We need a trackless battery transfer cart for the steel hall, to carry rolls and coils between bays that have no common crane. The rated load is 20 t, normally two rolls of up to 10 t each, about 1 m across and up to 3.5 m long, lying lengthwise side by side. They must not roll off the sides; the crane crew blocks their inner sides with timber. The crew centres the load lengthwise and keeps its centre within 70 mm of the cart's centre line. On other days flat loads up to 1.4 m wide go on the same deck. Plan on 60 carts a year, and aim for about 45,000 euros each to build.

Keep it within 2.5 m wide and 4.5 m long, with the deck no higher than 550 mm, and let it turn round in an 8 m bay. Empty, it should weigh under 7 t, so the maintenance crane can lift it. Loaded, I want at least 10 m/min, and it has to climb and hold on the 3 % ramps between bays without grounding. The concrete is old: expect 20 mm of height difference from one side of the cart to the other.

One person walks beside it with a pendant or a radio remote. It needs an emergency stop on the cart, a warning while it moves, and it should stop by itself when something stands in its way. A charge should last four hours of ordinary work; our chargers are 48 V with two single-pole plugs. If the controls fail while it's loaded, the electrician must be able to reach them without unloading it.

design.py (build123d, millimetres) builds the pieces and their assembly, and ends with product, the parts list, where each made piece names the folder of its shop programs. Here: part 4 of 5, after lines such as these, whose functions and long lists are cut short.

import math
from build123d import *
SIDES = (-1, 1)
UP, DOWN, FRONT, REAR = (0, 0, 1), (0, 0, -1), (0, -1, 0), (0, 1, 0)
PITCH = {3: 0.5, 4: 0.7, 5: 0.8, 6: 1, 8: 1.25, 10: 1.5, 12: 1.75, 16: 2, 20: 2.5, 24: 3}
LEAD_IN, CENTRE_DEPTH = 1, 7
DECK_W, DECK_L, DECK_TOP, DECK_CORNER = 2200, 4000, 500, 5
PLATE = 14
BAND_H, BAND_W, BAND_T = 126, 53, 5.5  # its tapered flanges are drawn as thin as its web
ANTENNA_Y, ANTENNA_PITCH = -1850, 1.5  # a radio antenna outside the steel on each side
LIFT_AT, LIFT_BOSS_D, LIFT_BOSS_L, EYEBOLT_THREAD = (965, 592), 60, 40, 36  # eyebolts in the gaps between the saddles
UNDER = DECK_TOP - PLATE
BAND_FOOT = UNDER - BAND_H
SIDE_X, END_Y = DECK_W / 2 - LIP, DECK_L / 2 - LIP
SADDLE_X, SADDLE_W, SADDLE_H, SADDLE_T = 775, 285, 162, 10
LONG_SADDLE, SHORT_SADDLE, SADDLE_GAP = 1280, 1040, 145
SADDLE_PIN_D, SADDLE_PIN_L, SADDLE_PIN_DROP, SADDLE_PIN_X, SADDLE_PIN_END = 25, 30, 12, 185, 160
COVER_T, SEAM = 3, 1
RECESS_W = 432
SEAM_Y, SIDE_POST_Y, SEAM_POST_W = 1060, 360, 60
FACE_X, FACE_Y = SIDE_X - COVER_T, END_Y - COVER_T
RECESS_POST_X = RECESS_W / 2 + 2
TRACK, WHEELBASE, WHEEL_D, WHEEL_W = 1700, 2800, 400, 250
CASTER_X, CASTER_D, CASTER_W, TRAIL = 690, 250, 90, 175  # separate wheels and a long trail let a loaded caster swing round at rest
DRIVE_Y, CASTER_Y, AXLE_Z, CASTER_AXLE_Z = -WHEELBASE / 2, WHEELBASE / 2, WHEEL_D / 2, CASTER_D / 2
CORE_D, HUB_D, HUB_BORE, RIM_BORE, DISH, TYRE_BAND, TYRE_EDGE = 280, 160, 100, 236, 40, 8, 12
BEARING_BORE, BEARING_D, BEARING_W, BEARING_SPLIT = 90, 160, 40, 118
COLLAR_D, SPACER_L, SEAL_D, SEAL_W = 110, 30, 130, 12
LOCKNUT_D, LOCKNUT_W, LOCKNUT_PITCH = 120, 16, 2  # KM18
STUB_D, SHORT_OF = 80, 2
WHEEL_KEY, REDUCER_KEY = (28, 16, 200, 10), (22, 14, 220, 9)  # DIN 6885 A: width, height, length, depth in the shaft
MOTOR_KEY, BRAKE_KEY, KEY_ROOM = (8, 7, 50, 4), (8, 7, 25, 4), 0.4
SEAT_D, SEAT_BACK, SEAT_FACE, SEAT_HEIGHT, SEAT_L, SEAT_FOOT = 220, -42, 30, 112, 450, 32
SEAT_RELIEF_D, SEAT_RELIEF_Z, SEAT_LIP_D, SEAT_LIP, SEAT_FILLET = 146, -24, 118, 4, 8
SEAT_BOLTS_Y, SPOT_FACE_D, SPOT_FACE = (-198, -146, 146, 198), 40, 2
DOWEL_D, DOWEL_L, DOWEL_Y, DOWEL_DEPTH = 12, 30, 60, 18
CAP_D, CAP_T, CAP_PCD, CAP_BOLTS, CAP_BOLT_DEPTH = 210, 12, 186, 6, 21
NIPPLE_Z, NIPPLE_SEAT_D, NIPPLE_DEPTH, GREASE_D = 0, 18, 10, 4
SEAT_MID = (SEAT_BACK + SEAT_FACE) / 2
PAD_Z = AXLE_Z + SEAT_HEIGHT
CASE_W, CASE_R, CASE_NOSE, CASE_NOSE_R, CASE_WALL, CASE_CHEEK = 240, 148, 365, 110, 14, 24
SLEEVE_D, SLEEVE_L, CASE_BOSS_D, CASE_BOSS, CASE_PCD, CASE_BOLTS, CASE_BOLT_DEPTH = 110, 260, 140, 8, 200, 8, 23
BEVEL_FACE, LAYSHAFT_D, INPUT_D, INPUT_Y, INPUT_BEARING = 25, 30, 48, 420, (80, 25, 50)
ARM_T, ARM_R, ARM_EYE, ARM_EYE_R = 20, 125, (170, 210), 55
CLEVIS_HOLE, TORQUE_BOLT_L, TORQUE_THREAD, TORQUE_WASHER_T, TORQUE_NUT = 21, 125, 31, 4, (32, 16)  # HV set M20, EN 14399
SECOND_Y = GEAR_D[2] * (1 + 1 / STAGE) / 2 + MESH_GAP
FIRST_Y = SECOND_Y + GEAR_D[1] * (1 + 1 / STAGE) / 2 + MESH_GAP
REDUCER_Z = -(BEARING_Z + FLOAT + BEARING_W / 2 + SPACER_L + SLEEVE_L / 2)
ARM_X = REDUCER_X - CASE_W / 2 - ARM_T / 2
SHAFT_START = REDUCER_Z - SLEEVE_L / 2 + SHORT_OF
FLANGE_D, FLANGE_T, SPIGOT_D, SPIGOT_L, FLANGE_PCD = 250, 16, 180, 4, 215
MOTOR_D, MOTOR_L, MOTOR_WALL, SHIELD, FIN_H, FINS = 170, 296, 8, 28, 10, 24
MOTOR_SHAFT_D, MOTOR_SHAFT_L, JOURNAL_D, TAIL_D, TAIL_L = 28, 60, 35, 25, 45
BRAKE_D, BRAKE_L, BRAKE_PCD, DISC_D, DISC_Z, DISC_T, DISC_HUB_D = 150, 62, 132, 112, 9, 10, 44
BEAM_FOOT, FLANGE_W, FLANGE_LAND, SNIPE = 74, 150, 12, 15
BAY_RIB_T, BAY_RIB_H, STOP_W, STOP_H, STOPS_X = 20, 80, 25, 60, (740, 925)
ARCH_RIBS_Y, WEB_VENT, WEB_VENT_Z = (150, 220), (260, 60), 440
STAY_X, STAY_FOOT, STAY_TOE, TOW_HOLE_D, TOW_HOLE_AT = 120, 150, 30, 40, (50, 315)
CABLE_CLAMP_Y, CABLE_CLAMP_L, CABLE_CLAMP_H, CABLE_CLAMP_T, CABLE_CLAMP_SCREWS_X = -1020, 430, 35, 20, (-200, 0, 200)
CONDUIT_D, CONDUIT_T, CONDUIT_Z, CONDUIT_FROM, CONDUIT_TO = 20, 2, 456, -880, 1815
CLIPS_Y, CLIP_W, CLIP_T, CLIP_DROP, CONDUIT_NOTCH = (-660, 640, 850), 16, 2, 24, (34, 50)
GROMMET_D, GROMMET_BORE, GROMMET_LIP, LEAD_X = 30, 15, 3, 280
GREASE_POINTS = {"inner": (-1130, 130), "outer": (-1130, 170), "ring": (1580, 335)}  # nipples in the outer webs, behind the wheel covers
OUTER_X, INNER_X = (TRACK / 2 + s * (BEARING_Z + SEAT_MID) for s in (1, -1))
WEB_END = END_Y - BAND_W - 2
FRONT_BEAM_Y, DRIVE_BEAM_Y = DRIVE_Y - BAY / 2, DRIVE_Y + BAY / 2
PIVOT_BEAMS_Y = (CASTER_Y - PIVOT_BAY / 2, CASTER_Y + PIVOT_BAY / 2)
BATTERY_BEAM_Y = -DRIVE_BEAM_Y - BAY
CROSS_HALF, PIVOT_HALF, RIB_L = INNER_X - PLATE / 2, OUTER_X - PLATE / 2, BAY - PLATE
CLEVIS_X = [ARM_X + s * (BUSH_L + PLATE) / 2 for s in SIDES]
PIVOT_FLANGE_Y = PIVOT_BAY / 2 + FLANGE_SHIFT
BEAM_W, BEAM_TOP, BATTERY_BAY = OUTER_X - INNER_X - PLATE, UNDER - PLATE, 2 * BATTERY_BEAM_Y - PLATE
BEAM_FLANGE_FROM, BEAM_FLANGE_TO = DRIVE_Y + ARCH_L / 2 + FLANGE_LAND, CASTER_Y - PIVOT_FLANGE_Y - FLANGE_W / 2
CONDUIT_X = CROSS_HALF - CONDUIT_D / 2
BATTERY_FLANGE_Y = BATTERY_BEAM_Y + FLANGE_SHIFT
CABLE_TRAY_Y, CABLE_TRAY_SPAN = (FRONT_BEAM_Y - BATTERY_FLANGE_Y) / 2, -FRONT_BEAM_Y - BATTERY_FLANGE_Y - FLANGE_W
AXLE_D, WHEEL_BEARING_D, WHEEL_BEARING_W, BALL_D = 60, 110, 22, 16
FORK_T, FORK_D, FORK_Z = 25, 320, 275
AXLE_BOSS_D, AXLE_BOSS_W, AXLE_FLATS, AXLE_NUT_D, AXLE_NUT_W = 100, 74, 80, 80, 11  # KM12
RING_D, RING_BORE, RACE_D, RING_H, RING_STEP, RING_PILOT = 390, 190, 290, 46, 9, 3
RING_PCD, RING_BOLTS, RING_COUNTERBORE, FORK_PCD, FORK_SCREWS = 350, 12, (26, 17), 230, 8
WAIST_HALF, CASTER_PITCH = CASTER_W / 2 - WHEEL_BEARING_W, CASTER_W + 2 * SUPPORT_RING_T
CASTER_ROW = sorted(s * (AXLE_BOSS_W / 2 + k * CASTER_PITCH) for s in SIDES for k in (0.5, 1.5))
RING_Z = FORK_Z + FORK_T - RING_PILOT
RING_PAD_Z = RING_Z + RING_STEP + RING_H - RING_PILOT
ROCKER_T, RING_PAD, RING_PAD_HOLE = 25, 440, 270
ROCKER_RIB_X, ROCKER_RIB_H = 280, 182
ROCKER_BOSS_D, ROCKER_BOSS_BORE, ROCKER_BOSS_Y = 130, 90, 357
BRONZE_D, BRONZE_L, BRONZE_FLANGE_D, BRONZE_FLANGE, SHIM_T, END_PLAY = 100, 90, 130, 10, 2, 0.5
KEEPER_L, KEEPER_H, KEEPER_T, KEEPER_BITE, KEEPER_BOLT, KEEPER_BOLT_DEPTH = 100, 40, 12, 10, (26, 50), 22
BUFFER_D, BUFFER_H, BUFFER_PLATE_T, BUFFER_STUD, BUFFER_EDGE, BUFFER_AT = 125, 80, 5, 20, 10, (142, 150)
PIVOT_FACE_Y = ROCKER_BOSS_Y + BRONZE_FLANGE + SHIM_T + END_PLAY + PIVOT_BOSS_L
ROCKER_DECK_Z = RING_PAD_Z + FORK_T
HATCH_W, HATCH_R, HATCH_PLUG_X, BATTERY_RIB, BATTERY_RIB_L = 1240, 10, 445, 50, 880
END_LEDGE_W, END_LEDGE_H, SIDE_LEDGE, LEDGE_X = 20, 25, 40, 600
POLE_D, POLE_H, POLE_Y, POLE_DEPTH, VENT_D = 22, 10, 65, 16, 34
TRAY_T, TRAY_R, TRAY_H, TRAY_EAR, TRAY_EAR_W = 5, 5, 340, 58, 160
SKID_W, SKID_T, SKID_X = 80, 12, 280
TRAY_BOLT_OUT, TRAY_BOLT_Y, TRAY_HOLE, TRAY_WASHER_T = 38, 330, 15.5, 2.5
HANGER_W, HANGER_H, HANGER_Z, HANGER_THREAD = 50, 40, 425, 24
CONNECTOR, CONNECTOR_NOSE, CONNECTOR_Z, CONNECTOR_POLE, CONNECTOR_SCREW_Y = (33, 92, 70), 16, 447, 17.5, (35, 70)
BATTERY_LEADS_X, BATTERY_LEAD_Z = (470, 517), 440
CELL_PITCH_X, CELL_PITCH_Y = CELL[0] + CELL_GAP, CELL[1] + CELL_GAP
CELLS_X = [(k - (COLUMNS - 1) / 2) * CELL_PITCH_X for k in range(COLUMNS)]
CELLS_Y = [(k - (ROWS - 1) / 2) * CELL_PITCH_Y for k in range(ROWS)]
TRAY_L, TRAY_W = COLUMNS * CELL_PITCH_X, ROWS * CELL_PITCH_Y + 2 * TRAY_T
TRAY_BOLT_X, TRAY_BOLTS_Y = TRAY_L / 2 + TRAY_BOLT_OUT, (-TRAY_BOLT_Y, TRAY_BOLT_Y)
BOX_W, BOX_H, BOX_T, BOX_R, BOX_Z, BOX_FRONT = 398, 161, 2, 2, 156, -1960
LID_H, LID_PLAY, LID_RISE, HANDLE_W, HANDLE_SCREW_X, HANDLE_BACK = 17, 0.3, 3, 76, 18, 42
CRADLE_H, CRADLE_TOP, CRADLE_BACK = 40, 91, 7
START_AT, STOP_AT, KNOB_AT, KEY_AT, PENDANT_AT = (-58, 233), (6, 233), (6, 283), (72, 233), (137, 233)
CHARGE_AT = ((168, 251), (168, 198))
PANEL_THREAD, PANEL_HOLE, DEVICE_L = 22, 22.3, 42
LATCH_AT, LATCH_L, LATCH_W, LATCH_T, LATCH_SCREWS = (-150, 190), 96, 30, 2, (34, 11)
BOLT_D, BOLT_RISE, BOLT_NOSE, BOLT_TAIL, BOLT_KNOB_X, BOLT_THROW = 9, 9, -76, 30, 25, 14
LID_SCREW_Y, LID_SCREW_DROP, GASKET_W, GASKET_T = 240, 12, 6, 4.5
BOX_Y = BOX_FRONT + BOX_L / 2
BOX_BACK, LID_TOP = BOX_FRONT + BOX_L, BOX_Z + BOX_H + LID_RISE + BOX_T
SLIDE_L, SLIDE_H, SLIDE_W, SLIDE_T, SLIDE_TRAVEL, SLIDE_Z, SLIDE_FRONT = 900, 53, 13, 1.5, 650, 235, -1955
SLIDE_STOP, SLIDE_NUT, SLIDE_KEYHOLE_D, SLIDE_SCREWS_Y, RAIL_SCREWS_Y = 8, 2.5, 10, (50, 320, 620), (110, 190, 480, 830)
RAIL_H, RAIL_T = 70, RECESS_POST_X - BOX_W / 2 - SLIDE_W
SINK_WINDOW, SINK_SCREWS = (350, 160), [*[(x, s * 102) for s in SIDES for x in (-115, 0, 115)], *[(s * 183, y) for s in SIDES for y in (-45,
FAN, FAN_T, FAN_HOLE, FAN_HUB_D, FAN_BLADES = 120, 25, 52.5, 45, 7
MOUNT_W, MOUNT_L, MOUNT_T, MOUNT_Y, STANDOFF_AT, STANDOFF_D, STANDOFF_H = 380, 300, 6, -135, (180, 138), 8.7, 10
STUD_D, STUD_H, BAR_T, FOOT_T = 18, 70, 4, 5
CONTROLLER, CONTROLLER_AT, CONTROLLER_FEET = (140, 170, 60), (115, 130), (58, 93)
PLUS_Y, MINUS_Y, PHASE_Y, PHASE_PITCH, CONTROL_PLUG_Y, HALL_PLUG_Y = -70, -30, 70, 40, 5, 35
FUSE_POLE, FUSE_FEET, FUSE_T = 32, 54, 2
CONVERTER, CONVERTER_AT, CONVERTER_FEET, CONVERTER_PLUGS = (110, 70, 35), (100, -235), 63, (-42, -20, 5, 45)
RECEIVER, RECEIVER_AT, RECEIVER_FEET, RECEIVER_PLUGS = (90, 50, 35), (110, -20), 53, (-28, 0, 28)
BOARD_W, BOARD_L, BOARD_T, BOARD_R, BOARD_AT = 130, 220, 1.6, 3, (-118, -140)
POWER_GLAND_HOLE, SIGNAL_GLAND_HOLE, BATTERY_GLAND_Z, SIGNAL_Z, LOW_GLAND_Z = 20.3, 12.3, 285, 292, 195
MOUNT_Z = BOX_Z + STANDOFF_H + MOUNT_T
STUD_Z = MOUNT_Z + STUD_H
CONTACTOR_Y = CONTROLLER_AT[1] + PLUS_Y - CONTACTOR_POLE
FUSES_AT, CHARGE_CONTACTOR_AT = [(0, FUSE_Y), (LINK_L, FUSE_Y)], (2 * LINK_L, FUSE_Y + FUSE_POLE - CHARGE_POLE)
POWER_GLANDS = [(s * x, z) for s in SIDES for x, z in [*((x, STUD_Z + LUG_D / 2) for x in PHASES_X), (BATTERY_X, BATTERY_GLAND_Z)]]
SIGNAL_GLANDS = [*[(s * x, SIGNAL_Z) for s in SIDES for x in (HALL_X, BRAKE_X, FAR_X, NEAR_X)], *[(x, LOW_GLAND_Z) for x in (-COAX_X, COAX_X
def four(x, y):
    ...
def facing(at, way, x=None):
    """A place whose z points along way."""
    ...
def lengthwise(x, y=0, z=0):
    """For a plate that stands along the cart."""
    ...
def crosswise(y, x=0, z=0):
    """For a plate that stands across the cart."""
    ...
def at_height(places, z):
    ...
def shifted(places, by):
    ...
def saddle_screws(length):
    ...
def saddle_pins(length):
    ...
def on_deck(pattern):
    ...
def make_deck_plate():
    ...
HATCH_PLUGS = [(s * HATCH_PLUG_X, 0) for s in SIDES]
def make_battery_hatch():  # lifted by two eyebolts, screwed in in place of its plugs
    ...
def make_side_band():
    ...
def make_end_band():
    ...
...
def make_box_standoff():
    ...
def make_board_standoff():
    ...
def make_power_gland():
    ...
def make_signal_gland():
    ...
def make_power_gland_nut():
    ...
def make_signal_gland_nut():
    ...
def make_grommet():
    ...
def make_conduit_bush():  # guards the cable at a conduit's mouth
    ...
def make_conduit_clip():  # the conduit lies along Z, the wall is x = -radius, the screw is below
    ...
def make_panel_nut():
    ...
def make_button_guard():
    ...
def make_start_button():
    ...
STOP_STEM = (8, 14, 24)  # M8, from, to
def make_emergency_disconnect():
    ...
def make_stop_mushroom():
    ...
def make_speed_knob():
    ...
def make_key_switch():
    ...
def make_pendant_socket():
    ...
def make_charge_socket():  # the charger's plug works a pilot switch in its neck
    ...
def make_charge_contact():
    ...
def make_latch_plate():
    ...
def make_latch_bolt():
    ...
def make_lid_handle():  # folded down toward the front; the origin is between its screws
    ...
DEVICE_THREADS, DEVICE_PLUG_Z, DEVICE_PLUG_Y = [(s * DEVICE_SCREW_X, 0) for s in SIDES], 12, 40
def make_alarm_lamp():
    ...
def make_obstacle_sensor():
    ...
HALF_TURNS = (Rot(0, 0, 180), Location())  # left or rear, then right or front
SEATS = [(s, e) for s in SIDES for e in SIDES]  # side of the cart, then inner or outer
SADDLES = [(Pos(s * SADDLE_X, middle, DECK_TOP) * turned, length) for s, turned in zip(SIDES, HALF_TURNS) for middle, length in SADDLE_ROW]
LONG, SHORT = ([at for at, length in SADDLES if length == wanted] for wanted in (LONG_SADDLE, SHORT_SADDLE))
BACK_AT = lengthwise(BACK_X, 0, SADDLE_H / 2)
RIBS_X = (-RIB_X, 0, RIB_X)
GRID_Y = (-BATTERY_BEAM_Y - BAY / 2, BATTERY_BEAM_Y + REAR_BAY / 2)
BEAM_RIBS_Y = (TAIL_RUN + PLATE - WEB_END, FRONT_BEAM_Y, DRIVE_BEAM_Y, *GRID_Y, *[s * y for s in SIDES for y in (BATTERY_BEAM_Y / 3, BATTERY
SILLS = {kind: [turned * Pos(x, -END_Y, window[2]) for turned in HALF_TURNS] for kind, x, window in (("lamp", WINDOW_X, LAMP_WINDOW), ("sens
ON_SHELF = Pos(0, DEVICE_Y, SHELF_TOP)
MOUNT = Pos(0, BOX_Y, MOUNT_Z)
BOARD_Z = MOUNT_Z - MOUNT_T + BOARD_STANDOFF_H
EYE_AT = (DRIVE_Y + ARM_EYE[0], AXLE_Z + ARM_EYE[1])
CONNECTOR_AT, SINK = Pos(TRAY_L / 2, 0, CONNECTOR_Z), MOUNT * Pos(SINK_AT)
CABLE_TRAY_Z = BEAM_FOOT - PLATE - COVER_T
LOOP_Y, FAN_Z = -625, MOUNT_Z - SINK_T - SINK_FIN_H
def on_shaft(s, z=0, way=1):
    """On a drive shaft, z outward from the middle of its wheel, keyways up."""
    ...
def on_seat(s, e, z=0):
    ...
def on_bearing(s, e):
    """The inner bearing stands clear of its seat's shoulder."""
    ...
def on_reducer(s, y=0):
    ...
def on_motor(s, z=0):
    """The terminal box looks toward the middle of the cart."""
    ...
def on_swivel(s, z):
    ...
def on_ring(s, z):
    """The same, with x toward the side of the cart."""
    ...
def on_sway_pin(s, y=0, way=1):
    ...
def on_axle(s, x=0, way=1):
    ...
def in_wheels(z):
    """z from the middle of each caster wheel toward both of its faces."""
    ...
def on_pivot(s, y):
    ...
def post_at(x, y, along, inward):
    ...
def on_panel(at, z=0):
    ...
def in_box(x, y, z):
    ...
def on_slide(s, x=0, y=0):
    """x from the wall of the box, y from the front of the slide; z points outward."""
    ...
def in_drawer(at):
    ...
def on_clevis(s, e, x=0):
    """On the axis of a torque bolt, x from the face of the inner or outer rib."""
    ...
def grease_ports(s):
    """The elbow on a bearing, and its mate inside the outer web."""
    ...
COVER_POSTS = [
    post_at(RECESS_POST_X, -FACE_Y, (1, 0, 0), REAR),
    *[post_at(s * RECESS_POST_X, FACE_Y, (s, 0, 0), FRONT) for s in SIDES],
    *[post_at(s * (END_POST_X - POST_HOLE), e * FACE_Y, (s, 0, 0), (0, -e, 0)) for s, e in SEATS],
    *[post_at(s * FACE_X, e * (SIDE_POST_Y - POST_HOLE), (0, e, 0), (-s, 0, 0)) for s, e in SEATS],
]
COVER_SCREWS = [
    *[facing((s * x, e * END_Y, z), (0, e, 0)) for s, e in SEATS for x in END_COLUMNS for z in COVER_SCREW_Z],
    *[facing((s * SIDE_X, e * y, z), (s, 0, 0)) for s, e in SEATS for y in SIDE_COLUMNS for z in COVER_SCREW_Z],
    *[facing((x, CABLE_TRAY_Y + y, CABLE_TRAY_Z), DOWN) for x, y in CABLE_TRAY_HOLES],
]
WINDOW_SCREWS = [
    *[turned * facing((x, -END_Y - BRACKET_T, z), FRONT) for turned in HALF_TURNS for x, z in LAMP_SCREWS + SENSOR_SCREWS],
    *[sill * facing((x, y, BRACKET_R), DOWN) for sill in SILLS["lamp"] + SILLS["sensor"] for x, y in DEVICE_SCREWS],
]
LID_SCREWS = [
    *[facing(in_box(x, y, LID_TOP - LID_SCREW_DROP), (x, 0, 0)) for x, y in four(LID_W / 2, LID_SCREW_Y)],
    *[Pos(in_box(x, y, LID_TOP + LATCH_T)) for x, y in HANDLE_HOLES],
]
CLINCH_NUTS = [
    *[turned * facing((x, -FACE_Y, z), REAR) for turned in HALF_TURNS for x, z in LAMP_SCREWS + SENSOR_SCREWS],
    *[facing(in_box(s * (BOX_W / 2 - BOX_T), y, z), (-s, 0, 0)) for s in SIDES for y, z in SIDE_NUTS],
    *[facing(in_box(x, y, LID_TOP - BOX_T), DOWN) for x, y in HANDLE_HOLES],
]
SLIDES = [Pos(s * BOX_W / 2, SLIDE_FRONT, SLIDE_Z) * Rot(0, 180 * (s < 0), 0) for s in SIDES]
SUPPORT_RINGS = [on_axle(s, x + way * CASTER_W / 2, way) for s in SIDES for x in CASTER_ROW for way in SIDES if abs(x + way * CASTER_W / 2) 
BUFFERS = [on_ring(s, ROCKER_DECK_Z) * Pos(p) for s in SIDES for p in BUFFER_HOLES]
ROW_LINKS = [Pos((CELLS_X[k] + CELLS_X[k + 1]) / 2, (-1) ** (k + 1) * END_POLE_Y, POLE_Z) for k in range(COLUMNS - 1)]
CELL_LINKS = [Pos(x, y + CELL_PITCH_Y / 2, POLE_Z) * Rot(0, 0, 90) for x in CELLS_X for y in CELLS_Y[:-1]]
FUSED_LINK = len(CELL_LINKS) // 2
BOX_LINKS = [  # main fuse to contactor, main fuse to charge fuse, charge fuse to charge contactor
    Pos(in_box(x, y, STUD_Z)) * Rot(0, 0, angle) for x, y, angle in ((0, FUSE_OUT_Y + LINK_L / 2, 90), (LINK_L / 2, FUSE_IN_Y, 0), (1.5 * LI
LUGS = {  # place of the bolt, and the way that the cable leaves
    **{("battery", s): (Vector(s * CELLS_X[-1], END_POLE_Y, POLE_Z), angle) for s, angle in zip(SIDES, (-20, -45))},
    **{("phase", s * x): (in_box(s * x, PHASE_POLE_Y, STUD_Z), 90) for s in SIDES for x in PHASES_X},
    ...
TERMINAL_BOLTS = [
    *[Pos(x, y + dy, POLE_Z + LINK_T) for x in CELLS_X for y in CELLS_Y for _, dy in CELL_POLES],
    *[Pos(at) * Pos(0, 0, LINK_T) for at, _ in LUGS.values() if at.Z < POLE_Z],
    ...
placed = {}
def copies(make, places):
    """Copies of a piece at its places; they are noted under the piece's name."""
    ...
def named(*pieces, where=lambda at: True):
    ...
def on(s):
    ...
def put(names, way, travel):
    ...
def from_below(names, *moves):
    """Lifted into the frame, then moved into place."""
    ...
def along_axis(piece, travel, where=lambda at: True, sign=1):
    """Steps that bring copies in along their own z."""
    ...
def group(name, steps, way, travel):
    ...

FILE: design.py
def control_steps():
    inside = lambda at: in_drawer(at) and abs(at.X) < BOX_W / 2 and at.Y > BOX_FRONT
    on_lid, on_side = lambda at: inside(at) and at.Z > BOX_Z + BOX_H, lambda x: lambda at: abs(abs(at.X) - x) < 0.1
    mount = [
        {"put": named("Mounting plate")}, put(named("Board standoff"), DOWN, 20),
        put(named("Fuse holder", "Charge contactor", "Converter", "Radio receiver", "Relay board"), UP, 40),
        put(named("M5 screw", "M3 screw", where=lambda at: inside(at) and at.Z > MOUNT_Z), UP, 80), put(named("Main fuse", "Charge fuse"), UP, 30),
    ]
    lid = [
        {"put": named("Box lid")}, put(named("Lid gasket") + named("M4 clinch nut", where=on_lid), DOWN, 30), put(named("Lid handle"), UP, 20), put(named("M4 screw", where=on_lid), UP, 20),
    ]
    box = [
        {"put": named("Control box")}, put(named("Box standoff"), DOWN, 20), put(named("M3 clinch nut"), REAR, 10), *along_axis("M4 clinch nut", 10, lambda at: inside(at) and not on_lid(at)),
        put(named("Heat sink"), UP, 200), put(named("M5 screw", where=lambda at: at.Z < MOUNT_Z), DOWN, 50), put(named("Fan"), DOWN, 20), put(named("Fan screw"), DOWN, 80),
        *group("mounting plate", mount, UP, 170), put(named("M6 screw", where=inside), UP, 160),
        put(named("Motor controller", "Contactor", "Minus post"), UP, 160), put(named("Controller screw"), UP, 160), put(named("Busbar", "Cell link", where=inside), UP, 90),
        put(named("Emergency disconnect"), REAR, 30), put(named("Panel nut")[-1:], FRONT, 30), put(named("Stop mushroom", "Button guard"), FRONT, 30),
        put(named("Start button", "Speed knob", "Key switch", "Pendant socket"), FRONT, 60),
        *[put([a, b], FRONT, 60) for a, b in zip(named("Charge socket"), named("Charge contact"))], put(named("Panel nut")[:-1], REAR, 45),
        put(named("Power gland", "Signal gland"), REAR, 20), put(named("Power gland nut", "Signal gland nut"), FRONT, 15),
        put(named("Cable lug", where=inside), UP, 90), put(named("Terminal bolt", where=inside), UP, 100),
        *group("lid", lid, UP, 30), *along_axis("M4 screw", 20, on_side(LID_W / 2)),
        *[put(named("Slide channel", "Slide runner", where=on(s)), (s, 0, 0), 30) for s in SIDES], *along_axis("M4 screw", 30, on_side(BOX_W / 2 + SLIDE_T)),
    ]
    return [
        *group("drawer", box, FRONT, 1000), *[from_below(named("M5 screw", where=lambda at: abs(s * at.X - RECESS_POST_X) < 0.1), (s * 20, 0, 0), (0, -40, 0)) for s in SIDES],
        {"put": named("Latch plate", "Latch bolt"), "path": [[BOLT_THROW, 0, 0], [0, -60, 0]]}, put(named("M3 screw", where=lambda at: at.Y < BOX_FRONT), FRONT, 50),
    ]


def saddle_steps():
    steps = []
    for k, (at, length) in enumerate(SADDLES, 1):
        size, middle = "Long" if length == LONG_SADDLE else "Short", at.position
        here = lambda *pieces: named(*pieces, where=lambda p: p.X * middle.X > 0 and abs(p.Y - middle.Y) < length / 2)
        parts = [{"put": here(f"{size} saddle base")}, *[put(here(piece), UP, 170) for piece in ("Saddle pin", "Saddle gusset", f"{size} saddle slope")]]
        parts.append(put(here(f"{size} saddle back"), (math.copysign(1, middle.X), 0, 0), 40))  # last, so that the torch reaches the gussets
        steps += group(f"saddle {k}", parts, UP, 30)
    return [*steps, put(named("Saddle screw", "Lifting eye"), UP, 210)]


def cover_steps():
    steps = []
    for piece, e, sides in (("Left cover", -1, (-1,)), ("Right cover", -1, (1,)), ("Rear cover", 1, SIDES)):
        where = lambda at: e * at.Y > WEB_END and any(s * at.X > RECESS_W / 2 for s in sides)
        fittings = [
            {"put": named(piece)}, *along_axis("M4 clinch nut", 10, where), put(named("Lamp bracket", "Sensor bracket", where=where), (0, e, 0), 80),
            put(named("Alarm lamp", "Obstacle sensor", where=where), (0, -e, 0), 80), *along_axis("M4 screw", 30, where),
        ]
        steps += group(piece.lower(), fittings, (0, e, 0), 100)
    tray = [{"put": named("Cable tray")}, put(named("Cable clamp"), UP, 50), put(named("Cable clamp screw"), DOWN, 30)]
    return [*steps, *[put(named("Side cover", where=on(s)), (s, 0, 0), 30) for s in SIDES], *along_axis("Wheel cover", 30), *group("tray", tray, DOWN, 50), *along_axis("Cover screw", 30)]


# Kinds of pieces

YELLOW, SLATE, DARK = "#ffbf05 paint", "#3a4852 paint", "#26292c paint"
S235, S355, DC01 = "mild steel S235", "structural steel S355", "steel DC01"


def made(material, finish, *pieces):
    return {piece: {"folder": piece.lower().replace(" ", "_"), "material": material, "finish": finish} for piece in pieces}


def bought(name, finish, grams, material="steel", threads=()):
    return {"bought": name, "finish": finish, "material": material, "grams": grams, **({"threads": list(threads)} if threads else {})}


def thread(d, at, way, length, male=False, pitch=None):
    return {"male": male, "d": d, "pitch": pitch or PITCH[d], "from": list(at), "to": list(Vector(at) + Vector(way) * length)}


def pole_threads(places, z):
    return [thread(8, at, DOWN, POLE_DEPTH) for at in at_height(places, z)]


PANEL_NECK = [thread(PANEL_THREAD, (0, 0, 0), DOWN, 14, True, 1.5)]
DEVICE_FEET = [thread(4, (x, y, 0), UP, 8) for x, y in DEVICE_THREADS]
REDUCER = "bevel-helical reducer 149:1, 4300 N m, hollow shaft 80, flange IEC B5 FF215"
MOTOR = "brushless DC motor 48 V 3500 W 1500 rpm with Hall sensors, IEC B5 FF215"
BRAKE = "spring-applied brake 40 N m, 24 V 40 W, with latching hand release"
DRIVE_TYRE, CASTER_TYRE = "press-on polyurethane tyre 400 x 250 / 280, 95 Shore A", "press-on polyurethane tyre 250 x 90 / 190, 95 Shore A, 2250 kg"
SPHERICAL, SEALED_BALL, SLEWING = "spherical roller bearing 22218, 90 x 160 x 40", "sealed ball bearing 6212-2RS C3, 60 x 110 x 22", "sealed slewing ring bearing 390 x 190 x 55"
CHARGE_SOCKET, BARREL_BOLT = "single-pole charging socket 48 V 100 A with pilot switch, M22", "barrel bolt 96 mm"
BUFFER, BATTERY_CONNECTOR = "polyurethane buffer 125 x 80, 3.8 kN/mm, with stud M12", "two-pole battery connector 350 A 600 V"
SLIDE = "ball-bearing drawer slide 900 long, 650 travel, 53 x 13, 60 kg a pair, with end stops"

if __name__ == "__main__":
    assembly = Compound(children=[
        *copies(make_deck_plate, [Pos(0, 0, UNDER)]),  # Deck plate
        *copies(make_battery_hatch, [Pos(0, 0, UNDER)]),  # Battery hatch
        *copies(make_hatch_plug, [Pos(x, y, DECK_TOP) for x, y in HATCH_PLUGS]),  # Hatch plug
        *copies(make_side_band, [facing((s * SIDE_X, 0, UNDER - BAND_H / 2), (-s, 0, 0), REAR) for s in SIDES]),  # Side band
        *copies(make_end_band, [facing((0, s * END_Y, UNDER - BAND_H / 2), (0, -s, 0), (1, 0, 0)) for s in SIDES]),  # End band
        *copies(make_outer_web, [lengthwise(s * OUTER_X) for s in SIDES]),  # Outer web
        *copies(make_inner_web, [lengthwise(s * INNER_X) for s in SIDES]),  # Inner web
        *copies(make_beam_rib, [crosswise(y, s * TRACK / 2) for s in SIDES for y in BEAM_RIBS_Y]),  # Beam rib
        *copies(make_arch_rib, [crosswise(DRIVE_Y + e * y, s * TRACK / 2) for s, e in SEATS for y in ARCH_RIBS_Y]),  # Arch rib
        *copies(make_beam_top, [turned * Pos(TRACK / 2, 0, BEAM_TOP) for turned in HALF_TURNS]),  # Beam top
        *copies(make_beam_flange, [Pos(s * TRACK / 2, (BEAM_FLANGE_FROM + BEAM_FLANGE_TO) / 2, BEAM_FOOT - PLATE) for s in SIDES]),  # Beam flange
        *copies(make_front_web, [crosswise(FRONT_BEAM_Y)]),  # Front web
        *copies(make_drive_web, [crosswise(DRIVE_BEAM_Y)]),  # Drive web
        *copies(make_battery_web, [crosswise(s * BATTERY_BEAM_Y) for s in SIDES]),  # Battery web
        *copies(make_cross_flange, [Pos(0, FRONT_BEAM_Y, BEAM_FOOT - PLATE), Pos(0, DRIVE_BEAM_Y, BAND_FOOT - PLATE), *[turned * Pos(0, BATTERY_FLANGE_Y, BEAM_FOOT - PLATE) for turned in HALF_TURNS]]),  # Cross flange
        *copies(make_cable_tray, [Pos(0, CABLE_TRAY_Y, CABLE_TRAY_Z)]),  # Cable tray
        *copies(make_cable_clamp, [crosswise(CABLE_CLAMP_Y, 0, CABLE_TRAY_Z + COVER_T)]),  # Cable clamp
        *copies(make_cable_clamp_screw, [facing((x, CABLE_CLAMP_Y, CABLE_TRAY_Z), DOWN) for x in CABLE_CLAMP_SCREWS_X]),  # Cable clamp screw
        *copies(make_pivot_web, [crosswise(y) for y in PIVOT_BEAMS_Y]),  # Pivot web
        *copies(make_pivot_flange, [Pos(0, CASTER_Y + s * PIVOT_FLANGE_Y, BEAM_FOOT - PLATE) for s in SIDES]),  # Pivot flange
        *copies(make_pivot_boss, [on_pivot(s, PIVOT_FACE_Y) for s in SIDES]),  # Pivot boss
        *copies(make_deck_rib, [lengthwise(0, DRIVE_Y)]),  # Deck rib
        *copies(make_grid_rib, [lengthwise(x, GRID_Y[0]) for x in RIBS_X]),  # Grid rib
        *copies(make_rear_grid_rib, [lengthwise(x, GRID_Y[1]) for x in RIBS_X]),  # Rear grid rib
        *copies(make_grid_cross_rib, [crosswise(y) for y in GRID_Y]),  # Grid cross rib
        *copies(make_torque_rib, [lengthwise(s * x, DRIVE_Y) for s in SIDES for x in CLEVIS_X]),  # Torque rib
        *copies(make_end_rib, [HALF_TURNS[0] * lengthwise(x, PLATE / 2 - FRONT_BEAM_Y) for x in RIBS_X]),  # End rib
        *copies(make_rear_end_rib, [lengthwise(x, PIVOT_BEAMS_Y[1] + PLATE / 2) for x in (-INNER_X, *RIBS_X, INNER_X)]),  # Rear end rib
        *copies(make_front_pivot_stay, [HALF_TURNS[0] * lengthwise(s * STAY_X, PLATE / 2 - PIVOT_BEAMS_Y[0]) for s in SIDES]),  # Front pivot stay
        *copies(make_rear_pivot_stay, [lengthwise(s * STAY_X, PIVOT_BEAMS_Y[1] + PLATE / 2) for s in SIDES]),  # Rear pivot stay
        *copies(make_bay_rib, [Pos(x, CASTER_Y, UNDER - BAY_RIB_H) for x in RIBS_X]),  # Bay rib
        *copies(make_rocker_stop, [Pos(s * x, CASTER_Y, BEAM_TOP - STOP_H) for x in STOPS_X[::-1] for s in SIDES]),  # Rocker stop
        *copies(make_wheel_pad, [facing((s * x, DRIVE_Y, PAD_Z), DOWN, REAR) for s in SIDES for x in (INNER_X, OUTER_X)]),  # Wheel pad
        *copies(make_lifting_boss, [Pos(x, y, DECK_TOP - LIFT_BOSS_L) for x, y in four(*LIFT_AT)]),  # Lifting boss
        *copies(make_lifting_eye, [Pos(x, y, DECK_TOP) for x, y in four(*LIFT_AT)]),  # Lifting eye
        *copies(make_battery_rib, [Pos(x + CELL_PITCH_X / 2, 0, UNDER - BATTERY_RIB) for x in CELLS_X[:-1]]),  # Battery rib
        *copies(make_end_ledge, [Pos(0, s * (BATTERY_BAY - END_LEDGE_W) / 2, UNDER - END_LEDGE_H) * Rot(0, 0, 90) for s in SIDES]),  # End ledge
        *copies(make_side_ledge, [Pos(s * (LEDGE_X + SIDE_LEDGE / 2), 0, UNDER - SIDE_LEDGE) for s in SIDES]),  # Side ledge
        *copies(make_battery_hanger, [Pos(s * TRAY_BOLT_X, 0, HANGER_Z) for s in SIDES]),  # Battery hanger
        *copies(make_conduit, [facing((s * CONDUIT_X, CONDUIT_FROM, CONDUIT_Z), REAR) for s in SIDES]),  # Conduit
        *copies(make_conduit_bush, [facing((s * CONDUIT_X, y, CONDUIT_Z), way) for s in SIDES for y, way in ((CONDUIT_FROM, FRONT), (CONDUIT_TO, REAR))]),  # Conduit bush
        *copies(make_conduit_clip, [facing((s * CONDUIT_X, y, CONDUIT_Z), (0, s, 0), (-s, 0, 0)) for s in SIDES for y in CLIPS_Y]),  # Conduit clip
        *copies(make_grommet, [*[crosswise(FRONT_BEAM_Y, s * LEAD_X, SIGNAL_Z) for s in SIDES], *[crosswise(-BATTERY_BEAM_Y, x, BATTERY_LEAD_Z) for x in BATTERY_LEADS_X]]),  # Grommet
        *copies(make_cover_post, COVER_POSTS),  # Cover post
        *copies(make_latch_post, [post_at(-RECESS_POST_X, -FACE_Y, (-1, 0, 0), REAR)]),  # Latch post
        *copies(make_corner_post, [post_at(s * FACE_X, e * FACE_Y, (-s, 0, 0), (0, -e, 0)) for s, e in SEATS]),  # Corner post
        *copies(make_seam_post, [post_at(s * FACE_X, e * (SEAM_Y - SEAM_POST_W / 2), (0, e, 0), (-s, 0, 0)) for s, e in SEATS]),  # Seam post
        *copies(make_cradle_bar, [facing((0, CRADLE_BACK - END_Y, CRADLE_TOP), (1, 0, 0), DOWN)]),  # Cradle bar
        *copies(make_box_rail, [on_slide(s, SLIDE_W, SLIDE_L / 2) for s in SIDES]),  # Box rail

        *copies(make_long_saddle_base, LONG),  # Long saddle base
        *copies(make_long_saddle_slope, LONG),  # Long saddle slope
        *copies(make_long_saddle_back, [at * BACK_AT for at in LONG]),  # Long saddle back
        *copies(make_short_saddle_base, SHORT),  # Short saddle base
        *copies(make_short_saddle_slope, SHORT),  # Short saddle slope
        *copies(make_short_saddle_back, [at * BACK_AT for at in SHORT]),  # Short saddle back
        *copies(make_saddle_gusset, [at * crosswise(y) for at, length in SADDLES for y in gusset_places(length)]),  # Saddle gusset
        *copies(make_saddle_pin, [Pos(x, y, DECK_TOP - SADDLE_PIN_DROP) for x, y in on_deck(saddle_pins)]),  # Saddle pin
        *copies(make_saddle_screw, [Pos(x, y, DECK_TOP + SADDLE_T) for x, y in on_deck(saddle_screws)]),  # Saddle screw

        *copies(make_left_cover, [crosswise(-FACE_Y)]),  # Left cover
        *copies(make_right_cover, [crosswise(-FACE_Y)]),  # Right cover
        *copies(make_rear_cover, [HALF_TURNS[0] * crosswise(-FACE_Y)]),  # Rear cover
        *copies(make_side_cover, [lengthwise(x) for x in (-SIDE_X, FACE_X)]),  # Side cover
        *copies(make_wheel_cover, [turned * lengthwise(FACE_X, s * (SEAM_Y + FACE_Y) / 2) for turned in HALF_TURNS for s in SIDES]),  # Wheel cover
        *copies(make_cover_screw, COVER_SCREWS),  # Cover screw
        *copies(make_lamp_bracket, SILLS["lamp"]),  # Lamp bracket
        *copies(make_sensor_bracket, SILLS["sensor"]),  # Sensor bracket
        *copies(make_alarm_lamp, [sill * ON_SHELF for sill in SILLS["lamp"]]),  # Alarm lamp
        *copies(make_obstacle_sensor, [sill * ON_SHELF for sill in SILLS["sensor"]]),  # Obstacle sensor

        *copies(make_drive_shaft, [on_shaft(s) for s in SIDES]),  # Drive shaft
        *copies(make_wheel_key, [on_shaft(s) * Pos(HUB_BORE / 2 - WHEEL_KEY[3], 0, 0) for s in SIDES]),  # Wheel key
        *copies(make_drive_wheel_core, [on_shaft(s) for s in SIDES]),  # Drive wheel core
        *copies(make_drive_tyre_band, [on_shaft(s, -WHEEL_W / 2) for s in SIDES]),  # Drive tyre band
        *copies(make_drive_tyre, [on_shaft(s) for s in SIDES]),  # Drive tyre
        *copies(make_shaft_spacer, [on_shaft(s, z) for s in SIDES for z in (REDUCER_Z + SLEEVE_L / 2, WHEEL_W / 2)]),  # Shaft spacer
        *copies(make_bearing_seat, [on_seat(s, e) for s, e in SEATS]),  # Bearing seat
        *copies(make_bearing_inner_ring, [on_bearing(s, e) for s, e in SEATS]),  # Bearing inner ring
        *copies(make_bearing_outer_ring, [on_bearing(s, e) for s, e in SEATS]),  # Bearing outer ring
        *copies(make_shaft_seal, [*[on_seat(s, e, SEAT_BACK + SEAT_LIP + SEAL_W) * Rot(180, 0, 0) for s, e in SEATS], *[on_seat(s, -1, SEAT_FACE + CAP_T - SEAL_W) for s in SIDES]]),  # Shaft seal
        *copies(make_shaft_locknut, [on_seat(s, 1, BEARING_W / 2) for s in SIDES]),  # Shaft locknut
        *copies(make_blind_cap, [on_seat(s, 1) for s in SIDES]),  # Blind cap
        *copies(make_seal_cap, [on_seat(s, -1) for s in SIDES]),  # Seal cap
        *copies(make_cap_bolt, [on_seat(s, e, SEAT_FACE + CAP_T) * Pos(p) for s, e in SEATS for p in CAP_HOLES]),  # Cap bolt
        *copies(make_grease_elbow, [at for s in SIDES for pair in grease_ports(s).values() for at in pair]),  # Grease elbow
        *copies(make_grease_nipple, [facing((s * (OUTER_X + PLATE / 2), y, z), (s, 0, 0)) for s in SIDES for y, z in GREASE_POINTS.values()]),  # Grease nipple
        *copies(make_seat_bolt, [on_seat(s, e) * facing((SEAT_BOLT_Z, y, SEAT_MID), (-1, 0, 0)) for s, e in SEATS for y in SEAT_BOLTS_Y]),  # Seat bolt
        *copies(make_dowel, [Pos(s * x, DRIVE_Y + e * DOWEL_Y, PAD_Z - DOWEL_L / 2) for s, e in SEATS for x in (INNER_X, OUTER_X)]),  # Dowel
        *copies(make_reducer_key, [on_shaft(s, REDUCER_Z) * Pos(STUB_D / 2 - REDUCER_KEY[3], 0, 0) for s in SIDES]),  # Reducer key
        *copies(make_reducer_case, [on_reducer(s) for s in SIDES]),  # Reducer case
        *copies(make_reducer_output, [on_shaft(s, REDUCER_Z, s) for s in SIDES]),  # Reducer output
        *copies(make_reducer_second_shaft, [on_reducer(s, SECOND_Y) for s in SIDES]),  # Reducer second shaft
        *copies(make_reducer_first_shaft, [on_reducer(s, FIRST_Y) for s in SIDES]),  # Reducer first shaft
        *copies(make_reducer_input, [on_motor(s) for s in SIDES]),  # Reducer input
        *copies(make_end_washer, [on_shaft(s, SHAFT_START - SHORT_OF, -1) for s in SIDES]),  # End washer
        *copies(make_end_bolt, [on_shaft(s, SHAFT_START - SHORT_OF - PLATE, -1) for s in SIDES]),  # End bolt
        *copies(make_torque_arm, [lengthwise(s * ARM_X, DRIVE_Y, AXLE_Z) for s in SIDES]),  # Torque arm
        *copies(make_arm_bolt, [facing((s * (ARM_X - ARM_T / 2), DRIVE_Y + y, AXLE_Z + z), (-s, 0, 0)) for s in SIDES for y, z in CASE_HOLES]),  # Arm bolt
        *copies(make_torque_bush, [lengthwise(s * ARM_X, *EYE_AT) for s in SIDES]),  # Torque bush
        *copies(make_torque_washer, [on_clevis(s, e) for s, e in SEATS]),  # Torque washer
        *copies(make_torque_bolt, [on_clevis(s, -1, TORQUE_WASHER_T) for s in SIDES]),  # Torque bolt
        *copies(make_torque_nut, [on_clevis(s, 1, TORQUE_WASHER_T) for s in SIDES]),  # Torque nut
        *copies(make_motor_housing, [on_motor(s) for s in SIDES]),  # Motor housing
        *copies(make_motor_stator, [on_motor(s) for s in SIDES]),  # Motor stator
        *copies(make_hall_sensor_ring, [on_motor(s, MOTOR_L - SHIELD - 6) for s in SIDES]),  # Hall sensor ring
        *copies(make_motor_rotor, [on_motor(s) for s in SIDES]),  # Motor rotor
        *copies(make_motor_key, [on_motor(s, MOTOR_KEY_Z) * Pos(MOTOR_SHAFT_D / 2 - MOTOR_KEY[3], 0, 0) for s in SIDES]),  # Motor key
        *copies(make_motor_screw, [on_motor(s, FLANGE_T) * Pos(p) for s in SIDES for p in FLANGE_HOLES]),  # Motor screw
        *copies(make_brake_key, [on_motor(s, BRAKE_KEY_Z) * Pos(TAIL_D / 2 - BRAKE_KEY[3], 0, 0) for s in SIDES]),  # Brake key
        *copies(make_brake_magnet, [on_motor(s, MOTOR_L) for s in SIDES]),  # Brake magnet
        *copies(make_brake_disc, [on_motor(s, MOTOR_L) for s in SIDES]),  # Brake disc
        *copies(make_brake_screw, [on_motor(s, MOTOR_L + BRAKE_L) * Pos(p) for s in SIDES for p in BRAKE_HOLES]),  # Brake screw

        *copies(make_rocker_web, [facing((0, CASTER_Y + s * (RING_PAD + ROCKER_T) / 2, 0), (0, s, 0), (-s, 0, 0)) for s in SIDES]),  # Rocker web
        *copies(make_rocker_plate, [Pos(0, CASTER_Y, ROCKER_DECK_Z - PLATE)]),  # Rocker plate
        *copies(make_rocker_rib, [lengthwise(s * ROCKER_RIB_X - PLATE / 2, CASTER_Y, ROCKER_DECK_Z - PLATE - ROCKER_RIB_H / 2) for s in SIDES]),  # Rocker rib
        *copies(make_rocker_floor, [Pos(0, CASTER_Y, ROCKER_DECK_Z - 2 * PLATE - ROCKER_RIB_H)]),  # Rocker floor

        *copies(make_ring_pad, [on_ring(s, RING_PAD_Z) * Rot(180, 0, 0) for s in SIDES]),  # Ring pad
        *copies(make_buffer_plate, BUFFERS),  # Buffer plate
        *copies(make_rocker_buffer, BUFFERS),  # Rocker buffer
        *copies(make_rocker_boss, [on_pivot(1, 0)]),  # Rocker boss
        *copies(make_rocker_bush, [on_pivot(s, ROCKER_BOSS_Y) for s in SIDES]),  # Rocker bush
        *copies(make_rocker_shim, [on_pivot(s, ROCKER_BOSS_Y + BRONZE_FLANGE + END_PLAY) for s in SIDES]),  # Rocker shim
        *copies(make_rocker_pin, [on_pivot(1, 0)]),  # Rocker pin
        *copies(make_keeper_plate, [on_pivot(1, PIVOT_FACE_Y)]),  # Keeper plate
        *copies(make_keeper_bolt, [on_pivot(1, PIVOT_FACE_Y + KEEPER_T) * Pos(p) for p in KEEPER_HOLES]),  # Keeper bolt
        *copies(make_slewing_outer_ring, [on_ring(s, RING_Z) for s in SIDES]),  # Slewing outer ring
        *copies(make_slewing_inner_ring, [on_swivel(s, RING_Z) for s in SIDES]),  # Slewing inner ring
        *copies(make_ring_bolt, [on_swivel(s, RING_Z) * facing((x, y, RING_STEP + RING_COUNTERBORE[1]), DOWN) for s in SIDES for x, y in RING_HOLES]),  # Ring bolt
        *copies(make_fork_screw, [on_swivel(s, RING_Z + RING_H) * Pos(p) for s in SIDES for p in FORK_HOLES]),  # Fork screw
        *copies(make_fork_plate, [on_swivel(s, FORK_Z) for s in SIDES]),  # Fork plate
        *copies(make_fork_leg, [lengthwise(s * CASTER_X, CASTER_Y + TRAIL, CASTER_AXLE_Z) for s in SIDES]),  # Fork leg
        *copies(make_sway_pin, [on_sway_pin(s) for s in SIDES]),  # Sway pin
        *copies(make_circlip, [on_sway_pin(s, CIRCLIP_Z, e) for s, e in SEATS]),  # Circlip
        *copies(make_sway_bush, [on_sway_pin(s, -AXLE_FLATS / 2) for s in SIDES]),  # Sway bush
        *copies(make_caster_axle, [on_axle(s) for s in SIDES]),  # Caster axle
        *copies(make_axle_locknut, [on_axle(s, e * AXLE_HALF, e) for s, e in SEATS]),  # Axle locknut
        *copies(make_caster_wheel_core, [on_axle(s, x) for s in SIDES for x in CASTER_ROW]),  # Caster wheel core
        *copies(make_caster_tyre_band, [on_axle(s, x - CASTER_W / 2) for s in SIDES for x in CASTER_ROW]),  # Caster tyre band
        *copies(make_caster_tyre, [on_axle(s, x) for s in SIDES for x in CASTER_ROW]),  # Caster tyre
        *copies(make_wheel_bearing_inner_ring, in_wheels(WAIST_HALF)),  # Wheel bearing inner ring
        *copies(make_wheel_bearing_outer_ring, in_wheels(WAIST_HALF)),  # Wheel bearing outer ring
        *copies(make_support_ring, SUPPORT_RINGS),  # Support ring
        *copies(make_bearing_spacer, [on_axle(s, x - WAIST_HALF) for s in SIDES for x in CASTER_ROW]),  # Bearing spacer

        *copies(make_battery_tray, [Pos(0, 0, BEAM_FOOT)]),  # Battery tray
        *copies(make_tray_end, [turned * Pos(TRAY_L / 2, 0, BEAM_FOOT) for turned in HALF_TURNS]),  # Tray end
        *copies(make_tray_washer, [Pos(s * TRAY_BOLT_X, y, HANGER_Z + TRAY_T) for s in SIDES for y in TRAY_BOLTS_Y]),  # Tray washer
        *copies(make_tray_bolt, [Pos(s * TRAY_BOLT_X, y, HANGER_Z + TRAY_T + TRAY_WASHER_T) for s in SIDES for y in TRAY_BOLTS_Y]),  # Tray bolt
        *copies(make_tray_skid, [Pos(k * SKID_X, 0, BEAM_FOOT - SKID_T) for k in (-1, 0, 1)]),  # Tray skid
        *copies(make_cell, [Pos(x, y, BEAM_FOOT + TRAY_T) * HALF_TURNS[k % 2] for k, x in enumerate(CELLS_X) for y in CELLS_Y]),  # Cell
        *copies(make_cell_link, CELL_LINKS[:FUSED_LINK] + CELL_LINKS[FUSED_LINK + 1:] + BOX_LINKS),  # Cell link
        *copies(make_pack_fuse, [CELL_LINKS[FUSED_LINK]]),  # Pack fuse
        *copies(make_row_link, ROW_LINKS),  # Row link
        *copies(make_cable_lug, [Pos(at) * Rot(0, 0, angle) for at, angle in LUGS.values()]),  # Cable lug
        *copies(make_terminal_bolt, TERMINAL_BOLTS),  # Terminal bolt
        *copies(make_battery_socket, [CONNECTOR_AT]),  # Battery socket
        *copies(make_battery_plug, [CONNECTOR_AT * Rot(180, 0, 0)]),  # Battery plug
        *copies(make_connector_screw, [CONNECTOR_AT * facing((-CONNECTOR[0], y, 0), (-1, 0, 0)) for y in CONNECTOR_SCREW_Y]),  # Connector screw

        *copies(make_control_box, [Pos(0, BOX_Y, BOX_Z)]),  # Control box
        *copies(make_box_lid, [facing((0, BOX_Y, LID_TOP), DOWN, (-1, 0, 0))]),  # Box lid
        *copies(make_lid_gasket, [Pos(0, BOX_Y, LID_TOP - BOX_T - GASKET_T)]),  # Lid gasket
        *copies(make_lid_handle, [Pos(0, BOX_FRONT + HANDLE_BACK, LID_TOP)]),  # Lid handle
        *copies(make_slide_channel, SLIDES),  # Slide channel
        *copies(make_slide_runner, SLIDES),  # Slide runner
        *copies(make_antenna, [facing((s * SIDE_X, ANTENNA_Y, UNDER - BAND_H / 2), (s, 0, 0)) for s in SIDES]),  # Antenna
        *copies(make_latch_plate, [on_panel(LATCH_AT)]),  # Latch plate
        *copies(make_latch_bolt, [on_panel(LATCH_AT)]),  # Latch bolt
        *copies(make_button_guard, [on_panel(START_AT)]),  # Button guard
        *copies(make_start_button, [on_panel(START_AT)]),  # Start button
        *copies(make_emergency_disconnect, [on_panel(STOP_AT)]),  # Emergency disconnect
        *copies(make_stop_mushroom, [on_panel(STOP_AT, STOP_STEM[1])]),  # Stop mushroom
        *copies(make_speed_knob, [on_panel(KNOB_AT)]),  # Speed knob
        *copies(make_key_switch, [on_panel(KEY_AT)]),  # Key switch
        *copies(make_pendant_socket, [on_panel(PENDANT_AT)]),  # Pendant socket
        *copies(make_charge_socket, [on_panel(at) for at in CHARGE_AT]),  # Charge socket
        *copies(make_charge_contact, [on_panel(at) for at in CHARGE_AT]),  # Charge contact
        *copies(make_panel_nut, [*[on_panel(at, -BOX_T) * Rot(180, 0, 0) for at in PANEL_PLACES if at != STOP_AT], on_panel(STOP_AT)]),  # Panel nut
        *copies(make_power_gland, [facing((x, BOX_BACK, z), REAR) for x, z in POWER_GLANDS]),  # Power gland
        *copies(make_power_gland_nut, [facing((x, BOX_BACK - BOX_T, z), FRONT) for x, z in POWER_GLANDS]),  # Power gland nut
        *copies(make_signal_gland, [facing((x, BOX_BACK, z), REAR) for x, z in SIGNAL_GLANDS]),  # Signal gland
        *copies(make_signal_gland_nut, [facing((x, BOX_BACK - BOX_T, z), FRONT) for x, z in SIGNAL_GLANDS]),  # Signal gland nut
        *copies(make_heat_sink, [SINK]),  # Heat sink
        *copies(make_fan, [Pos(in_box(s * CONTROLLER_AT[0], CONTROLLER_AT[1], FAN_Z)) for s in SIDES]),  # Fan
        *copies(make_fan_screw, [SINK * facing((x, y, FAN_Z - FAN_T - MOUNT_Z), DOWN) for x, y in FAN_SCREWS]),  # Fan screw
        *copies(make_box_standoff, [Pos(in_box(x, y, BOX_Z)) for x, y in STANDOFFS]),  # Box standoff
        *copies(make_mounting_plate, [MOUNT * Pos(0, 0, -MOUNT_T)]),  # Mounting plate
        *copies(make_motor_controller, [MOUNT * Pos(s * CONTROLLER_AT[0], CONTROLLER_AT[1]) for s in SIDES]),  # Motor controller
        *copies(make_contactor, [MOUNT * Pos(0, CONTACTOR_Y)]),  # Contactor
        *copies(make_controller_screw, [MOUNT * Pos(x, y, FOOT_T) for x, y in POWER_SCREWS]),  # Controller screw
        *copies(make_charge_contactor, [MOUNT * Pos(CHARGE_CONTACTOR_AT)]),  # Charge contactor
        *copies(make_fuse_holder, [MOUNT * Pos(at) for at in FUSES_AT]),  # Fuse holder
        *copies(make_main_fuse, [Pos(in_box(*FUSES_AT[0], STUD_Z - FUSE_T))]),  # Main fuse
        *copies(make_charge_fuse, [Pos(in_box(*FUSES_AT[1], STUD_Z - FUSE_T))]),  # Charge fuse
        *copies(make_minus_post, [MOUNT * Pos(MINUS_POST_AT)]),  # Minus post
        *copies(make_busbar, [Pos(in_box(0, CONTROLLER_AT[1] + y, STUD_Z)) for y in (PLUS_Y, MINUS_Y)]),  # Busbar
        *copies(make_converter, [MOUNT * Pos(CONVERTER_AT)]),  # Converter
        *copies(make_radio_receiver, [MOUNT * Pos(RECEIVER_AT)]),  # Radio receiver
        *copies(make_board_standoff, [MOUNT * Pos(x, y, -MOUNT_T) for x, y in BOARD_STANDOFFS]),  # Board standoff
        *copies(make_relay_board, [Pos(in_box(*BOARD_AT, BOARD_Z))]),  # Relay board
        *copies(make_m3_screw, [*[Pos(in_box(x, y, BOARD_Z + BOARD_T)) for x, y in BOARD_STANDOFFS], *[on_panel(at, LATCH_T) for at in LATCH_HOLES]]),  # M3 screw
        *copies(make_m3_clinch_nut, [on_panel(at, -BOX_T) * Rot(180, 0, 0) for at in LATCH_HOLES]),  # M3 clinch nut
        *copies(make_m4_screw, [*WINDOW_SCREWS, *LID_SCREWS, *[on_slide(s, SLIDE_T, y) for s in SIDES for y in SLIDE_SCREWS_Y]]),  # M4 screw
        *copies(make_m4_clinch_nut, CLINCH_NUTS),  # M4 clinch nut
        *copies(make_m5_screw, [*[MOUNT * Pos(x, y, FOOT_T) for x, y in UNIT_SCREWS], *[facing(in_box(x, y, BOX_Z), DOWN) for x, y in shifted(SINK_SCREWS, SINK_AT)],
                                *[on_slide(s, SLIDE_W + RAIL_T, y) for s in SIDES for y in RAIL_SCREWS_Y]]),  # M5 screw
        *copies(make_m6_screw, [*[MOUNT * Pos(p) for p in STANDOFFS],
                                *[facing((s * (CROSS_HALF - CLIP_T), y, CONDUIT_Z - CLIP_DROP), (-s, 0, 0)) for s in SIDES for y in CLIPS_Y]]),  # M6 screw
    ])

    CARTSIDES = list(zip(SIDES, ("left", "right"), "12"))
    IDLERS = [(f"{side} caster wheel {k}", side, s * CASTER_X + x) for s, side, _ in CARTSIDES for k, x in enumerate(CASTER_ROW, 1)]
    CROSS_WEBS = ("Front web", "Drive web", "Battery web", "Grid cross rib")
    RIBS = ("Deck rib", "Torque rib", "Grid rib", "Rear grid rib", "End rib", "Rear end rib", "Bay rib", "Rocker stop", "Side ledge")
    IN_DRAWER = [name for piece in placed if piece not in ("Front web", "Slide channel", "Latch bolt") for name in named(piece, where=in_drawer)]
    ACROSS = [1, 0, 0]

    product = {
        "name": "Trackless battery transfer cart 20 t with wedge saddles",
        "yearly": 60,
        "pieces": {
            **made(S355, YELLOW, "Deck plate", "Battery hatch", "Battery rib", "Lifting boss"),
            **made(S235, YELLOW, "Side band", "End band", "Long saddle base", "Long saddle slope", "Long saddle back", "Short saddle base", "Short saddle slope",
                   "Short saddle back", "Saddle gusset", "Saddle pin", "Left cover", "Right cover", "Rear cover", "Side cover", "Wheel cover"),
            **made(S355, DARK, "Outer web", "Inner web", "Beam rib", "Arch rib", "Beam flange", "Front web", "Drive web", "Battery web", "Cross flange", "Pivot web", "Pivot flange", "Pivot boss",
                   "Beam top", "Deck rib", "Torque rib", "Grid rib", "Rear grid rib", "Grid cross rib", "End rib", "Rear end rib", "Bay rib", "Front pivot stay", "Rear pivot stay", "Wheel pad"),
            **made(S235, DARK, "Rocker stop", "End ledge", "Side ledge", "Battery hanger", "Conduit", "Cover post", "Latch post", "Corner post", "Seam post", "Box rail", "Cable tray"),
            **made(S235, SLATE, "Cradle bar"),
            **made(S355, SLATE, "Rocker web", "Rocker plate", "Rocker floor", "Rocker rib", "Ring pad", "Rocker boss", "Fork plate", "Fork leg", "Torque arm"),
            **made(S355, "zinc steel", "End washer", "Keeper plate"),
            **made("alloy steel 42CrMo4", "steel", "Drive shaft", "Caster axle", "Sway pin", "Rocker pin"),
            **made("cast steel", "black paint", "Drive wheel core"),
            **made("steel C45", "black paint", "Caster wheel core"),
            **made("cast steel", SLATE, "Bearing seat"),
            **made("steel C45", SLATE, "Blind cap", "Seal cap"),
            **made("steel C45", "blackened steel", "Shaft spacer", "Bearing spacer"),
            **made(S235, "black paint", "Battery tray", "Tray end", "Tray skid"),
            **made("copper", "tin", "Cell link", "Row link", "Busbar"),
            **made(DC01, SLATE, "Control box", "Box lid"),
            **made(DC01, "#2f96dc paint", "Lamp bracket"),
            **made(DC01, "zinc steel", "Sensor bracket"),
            **made(S235, "zinc steel", "Mounting plate"),
            **made("aluminium 6063-T6", "black anodised aluminium", "Heat sink"),
            **made("acetal (POM)", "black plastic", "Cable clamp"),
            **made("FR4", "green plastic", "Relay board"),
            # Screws from M10 up are class 10.9; terminal bolts have spring washers, and the other screws in tapped holes are set in threadlocker
            "Cover screw": {"bought": "ISO7380 M6x10", "finish": "zinc steel"},
            "Cable clamp screw": {"bought": "ISO7380 M6x25"},
            "Hatch plug": {"bought": "ISO4026 M16x12", "finish": YELLOW},
            "Saddle screw": {"bought": "ISO4762 M12x40", "finish": "blackened steel"},
            "Seat bolt": {"bought": "ISO4017 M20x55"},
            "End bolt": {"bought": "ISO4017 M20x50"},
            "Torque bolt": bought("structural bolt EN 14399-4 HV M20 x 125, 10.9", "zinc steel", 385, threads=[thread(20, (0, 0, -TORQUE_BOLT_L), UP, TORQUE_THREAD, True)]),
            "Torque nut": bought("structural nut EN 14399-4 HV M20, class 10", "zinc steel", 74, threads=[thread(20, (0, 0, 0), UP, TORQUE_NUT[1])]),
            "Torque washer": bought("hardened washer EN 14399-6 for M20, 21 x 37 x 4", "zinc steel", 23),
            "Cap bolt": {"bought": "ISO4017 M10x30"},
            "Arm bolt": {"bought": "ISO4017 M16x40"},
            "Keeper bolt": {"bought": "ISO4017 M12x30"},
            "Motor screw": {"bought": "ISO4762 M12x35"},
            "Brake screw": {"bought": "ISO4762 M8x75"},
            "Ring bolt": {"bought": "ISO4762 M16x50"},
            "Fork screw": {"bought": "ISO4762 M16x65"},
            "Tray bolt": {"bought": "ISO4017 M12x25"},
            "Tray washer": {"bought": "ISO7089 M12"},
            "Connector screw": {"bought": "ISO4762 M6x40"},
            "Fan screw": {"bought": "ISO4762 M4x65", "finish": "blackened steel"},
            "Controller screw": {"bought": "ISO7045 M5x16"},
            "Terminal bolt": {"bought": "ISO4017 M8x16"},
            "M6 screw": {"bought": "ISO7045 M6x12"},
            "M5 screw": {"bought": "ISO7045 M5x10"},
            "M4 screw": {"bought": "ISO7045 M4x8"},
            "M3 screw": {"bought": "ISO7045 M3x6"},
            "M4 clinch nut": {"bought": "CLINCH M4"},
            "M3 clinch nut": {"bought": "CLINCH M3"},
            "Dowel": {"bought": "ISO2338 12x30"},
            "Box standoff": {"bought": "STANDOFF M6x10"},
            "Board standoff": {"bought": "STANDOFF M3x16"},
            "Signal gland": {"bought": "GLAND M12"},
            "Signal gland nut": {"bought": "ISO4035 M12x1.5"},
            "Power gland": bought("cable gland M20 x 1.5", "black plastic", 14, "PA6", [thread(20, (0, 0, 0), DOWN, 8, True, 1.5)]),
            "Power gland nut": bought("gland locknut M20 x 1.5", "black plastic", 2, "PA6", [thread(20, (0, 0, 0), UP, 5, pitch=1.5)]),
            "Panel nut": bought("panel nut M22 x 1.5", "nickel", 7, "brass", [thread(PANEL_THREAD, (0, 0, 0), UP, 4, pitch=1.5)]),
            "Wheel key": bought("parallel key DIN 6885 A 28 x 16 x 200", "steel", 680),
            "Reducer key": bought("parallel key DIN 6885 A 22 x 14 x 220", "steel", 520),
            "Motor key": bought("parallel key DIN 6885 A 8 x 7 x 50", "steel", 21),
            "Brake key": bought("parallel key DIN 6885 A 8 x 7 x 25", "steel", 10),
            "Shaft locknut": bought("self-locking shaft nut KM18, M90 x 2", "steel", 570, threads=[thread(BEARING_BORE, (0, 0, 0), UP, LOCKNUT_W, pitch=LOCKNUT_PITCH)]),
            "Axle locknut": bought("self-locking shaft nut KM12, M60 x 2", "steel", 170, threads=[thread(AXLE_D, (0, 0, 0), UP, AXLE_NUT_W, pitch=LOCKNUT_PITCH)]),
            "Circlip": {**bought("retaining circlip DIN 471 40 x 1.75", "blackened steel", 7, "spring steel"), "flexible": True},
            "Lifting eye": bought("rotating lifting eyebolt M24, 3.2 t in any direction", YELLOW, 880, threads=[thread(24, (0, 0, 0), DOWN, EYEBOLT_THREAD, True)]),
            "Grease elbow": bought("push-in swivel elbow M8 for 6 mm grease line", "nickel", 14, "brass", [thread(8, (0, 0, 0), DOWN, 6, True)]),
            "Grease nipple": bought("grease nipple DIN 71412 A M8", "zinc steel", 5, threads=[thread(8, (0, 0, 0), DOWN, 6, True)]),
            "Drive tyre": bought(DRIVE_TYRE, "#d6d22a plastic", 17600, "polyurethane"),
            "Drive tyre band": bought(DRIVE_TYRE, "blackened steel", 14200),
            "Caster tyre": bought(CASTER_TYRE, "#d6d22a plastic", 1650, "polyurethane"),
            "Caster tyre band": bought(CASTER_TYRE, "blackened steel", 3520),
            "Bearing inner ring": bought(SPHERICAL, "steel", 2000),
            "Bearing outer ring": bought(SPHERICAL, "steel", 1400),
            "Wheel bearing inner ring": bought(SEALED_BALL, "steel", 400),
            "Wheel bearing outer ring": bought(SEALED_BALL, "steel", 390),
            "Support ring": bought("support ring DIN 988 S 60 x 75 x 3", "steel", 37),
            "Rocker bush": bought("flanged self-lubricating graphite bronze bush 80 x 100 x 100, flange 130 x 10", "bronze", 2600, "phosphor bronze"),
            "Rocker shim": bought("shim ring DIN 988 80 x 100 x 2", "steel", 44),
            "Sway bush": bought("self-lubricating graphite bronze bush 40 x 48 x 80", "bronze", 350, "phosphor bronze"),
            "Rocker buffer": bought(BUFFER, "#8a5a22 plastic", 1100, "polyurethane rubber"),
            "Buffer plate": bought(BUFFER, "zinc steel", 500, threads=[thread(12, (0, 0, 0), DOWN, BUFFER_STUD, True)]),
            "Slide channel": bought(SLIDE, "blackened steel", 850, threads=[thread(5, (SLIDE_W, y, 0), (-1, 0, 0), SLIDE_T + SLIDE_NUT) for y in RAIL_SCREWS_Y]),
            "Slide runner": bought(SLIDE, "blackened steel", 900),
            "Slewing inner ring": bought(SLEWING, "steel", 13000),
            "Slewing outer ring": bought(SLEWING, "steel", 17000, threads=[thread(8, (RING_PORT * Pos(0, 0, -LEAD_IN)).position, (-1, 0, 0), NIPPLE_DEPTH - LEAD_IN)]),
            "Shaft seal": bought("rotary shaft lip seal 110 x 130 x 12", "black rubber", 75, "rubber NBR"),
            "Lid gasket": bought("self-adhesive EPDM foam tape 6 x 4.5", "black rubber", 9, "foam"),
            "Torque bush": bought("bonded bush 20 x 80 x 60 for torque arms, steel sleeves", "blackened steel", 1050),
            "Reducer case": bought(REDUCER, "#2f5f96 paint", 86000, "cast iron", [
                *[thread(16, (x, y, s * CASE_W / 2), (0, 0, -s), CASE_BOLT_DEPTH) for s in SIDES for x, y in CASE_HOLES],
                *[thread(12, (INPUT_Y, y, z), (-1, 0, 0), FLANGE_T + 2 * SPIGOT_L) for y, z in FLANGE_HOLES]]),
            "Reducer output": bought(REDUCER, "steel", 38000),
            "Reducer second shaft": bought(REDUCER, "steel", 12500),
            "Reducer first shaft": bought(REDUCER, "steel", 4200),
            "Reducer input": bought(REDUCER, "steel", 1100),
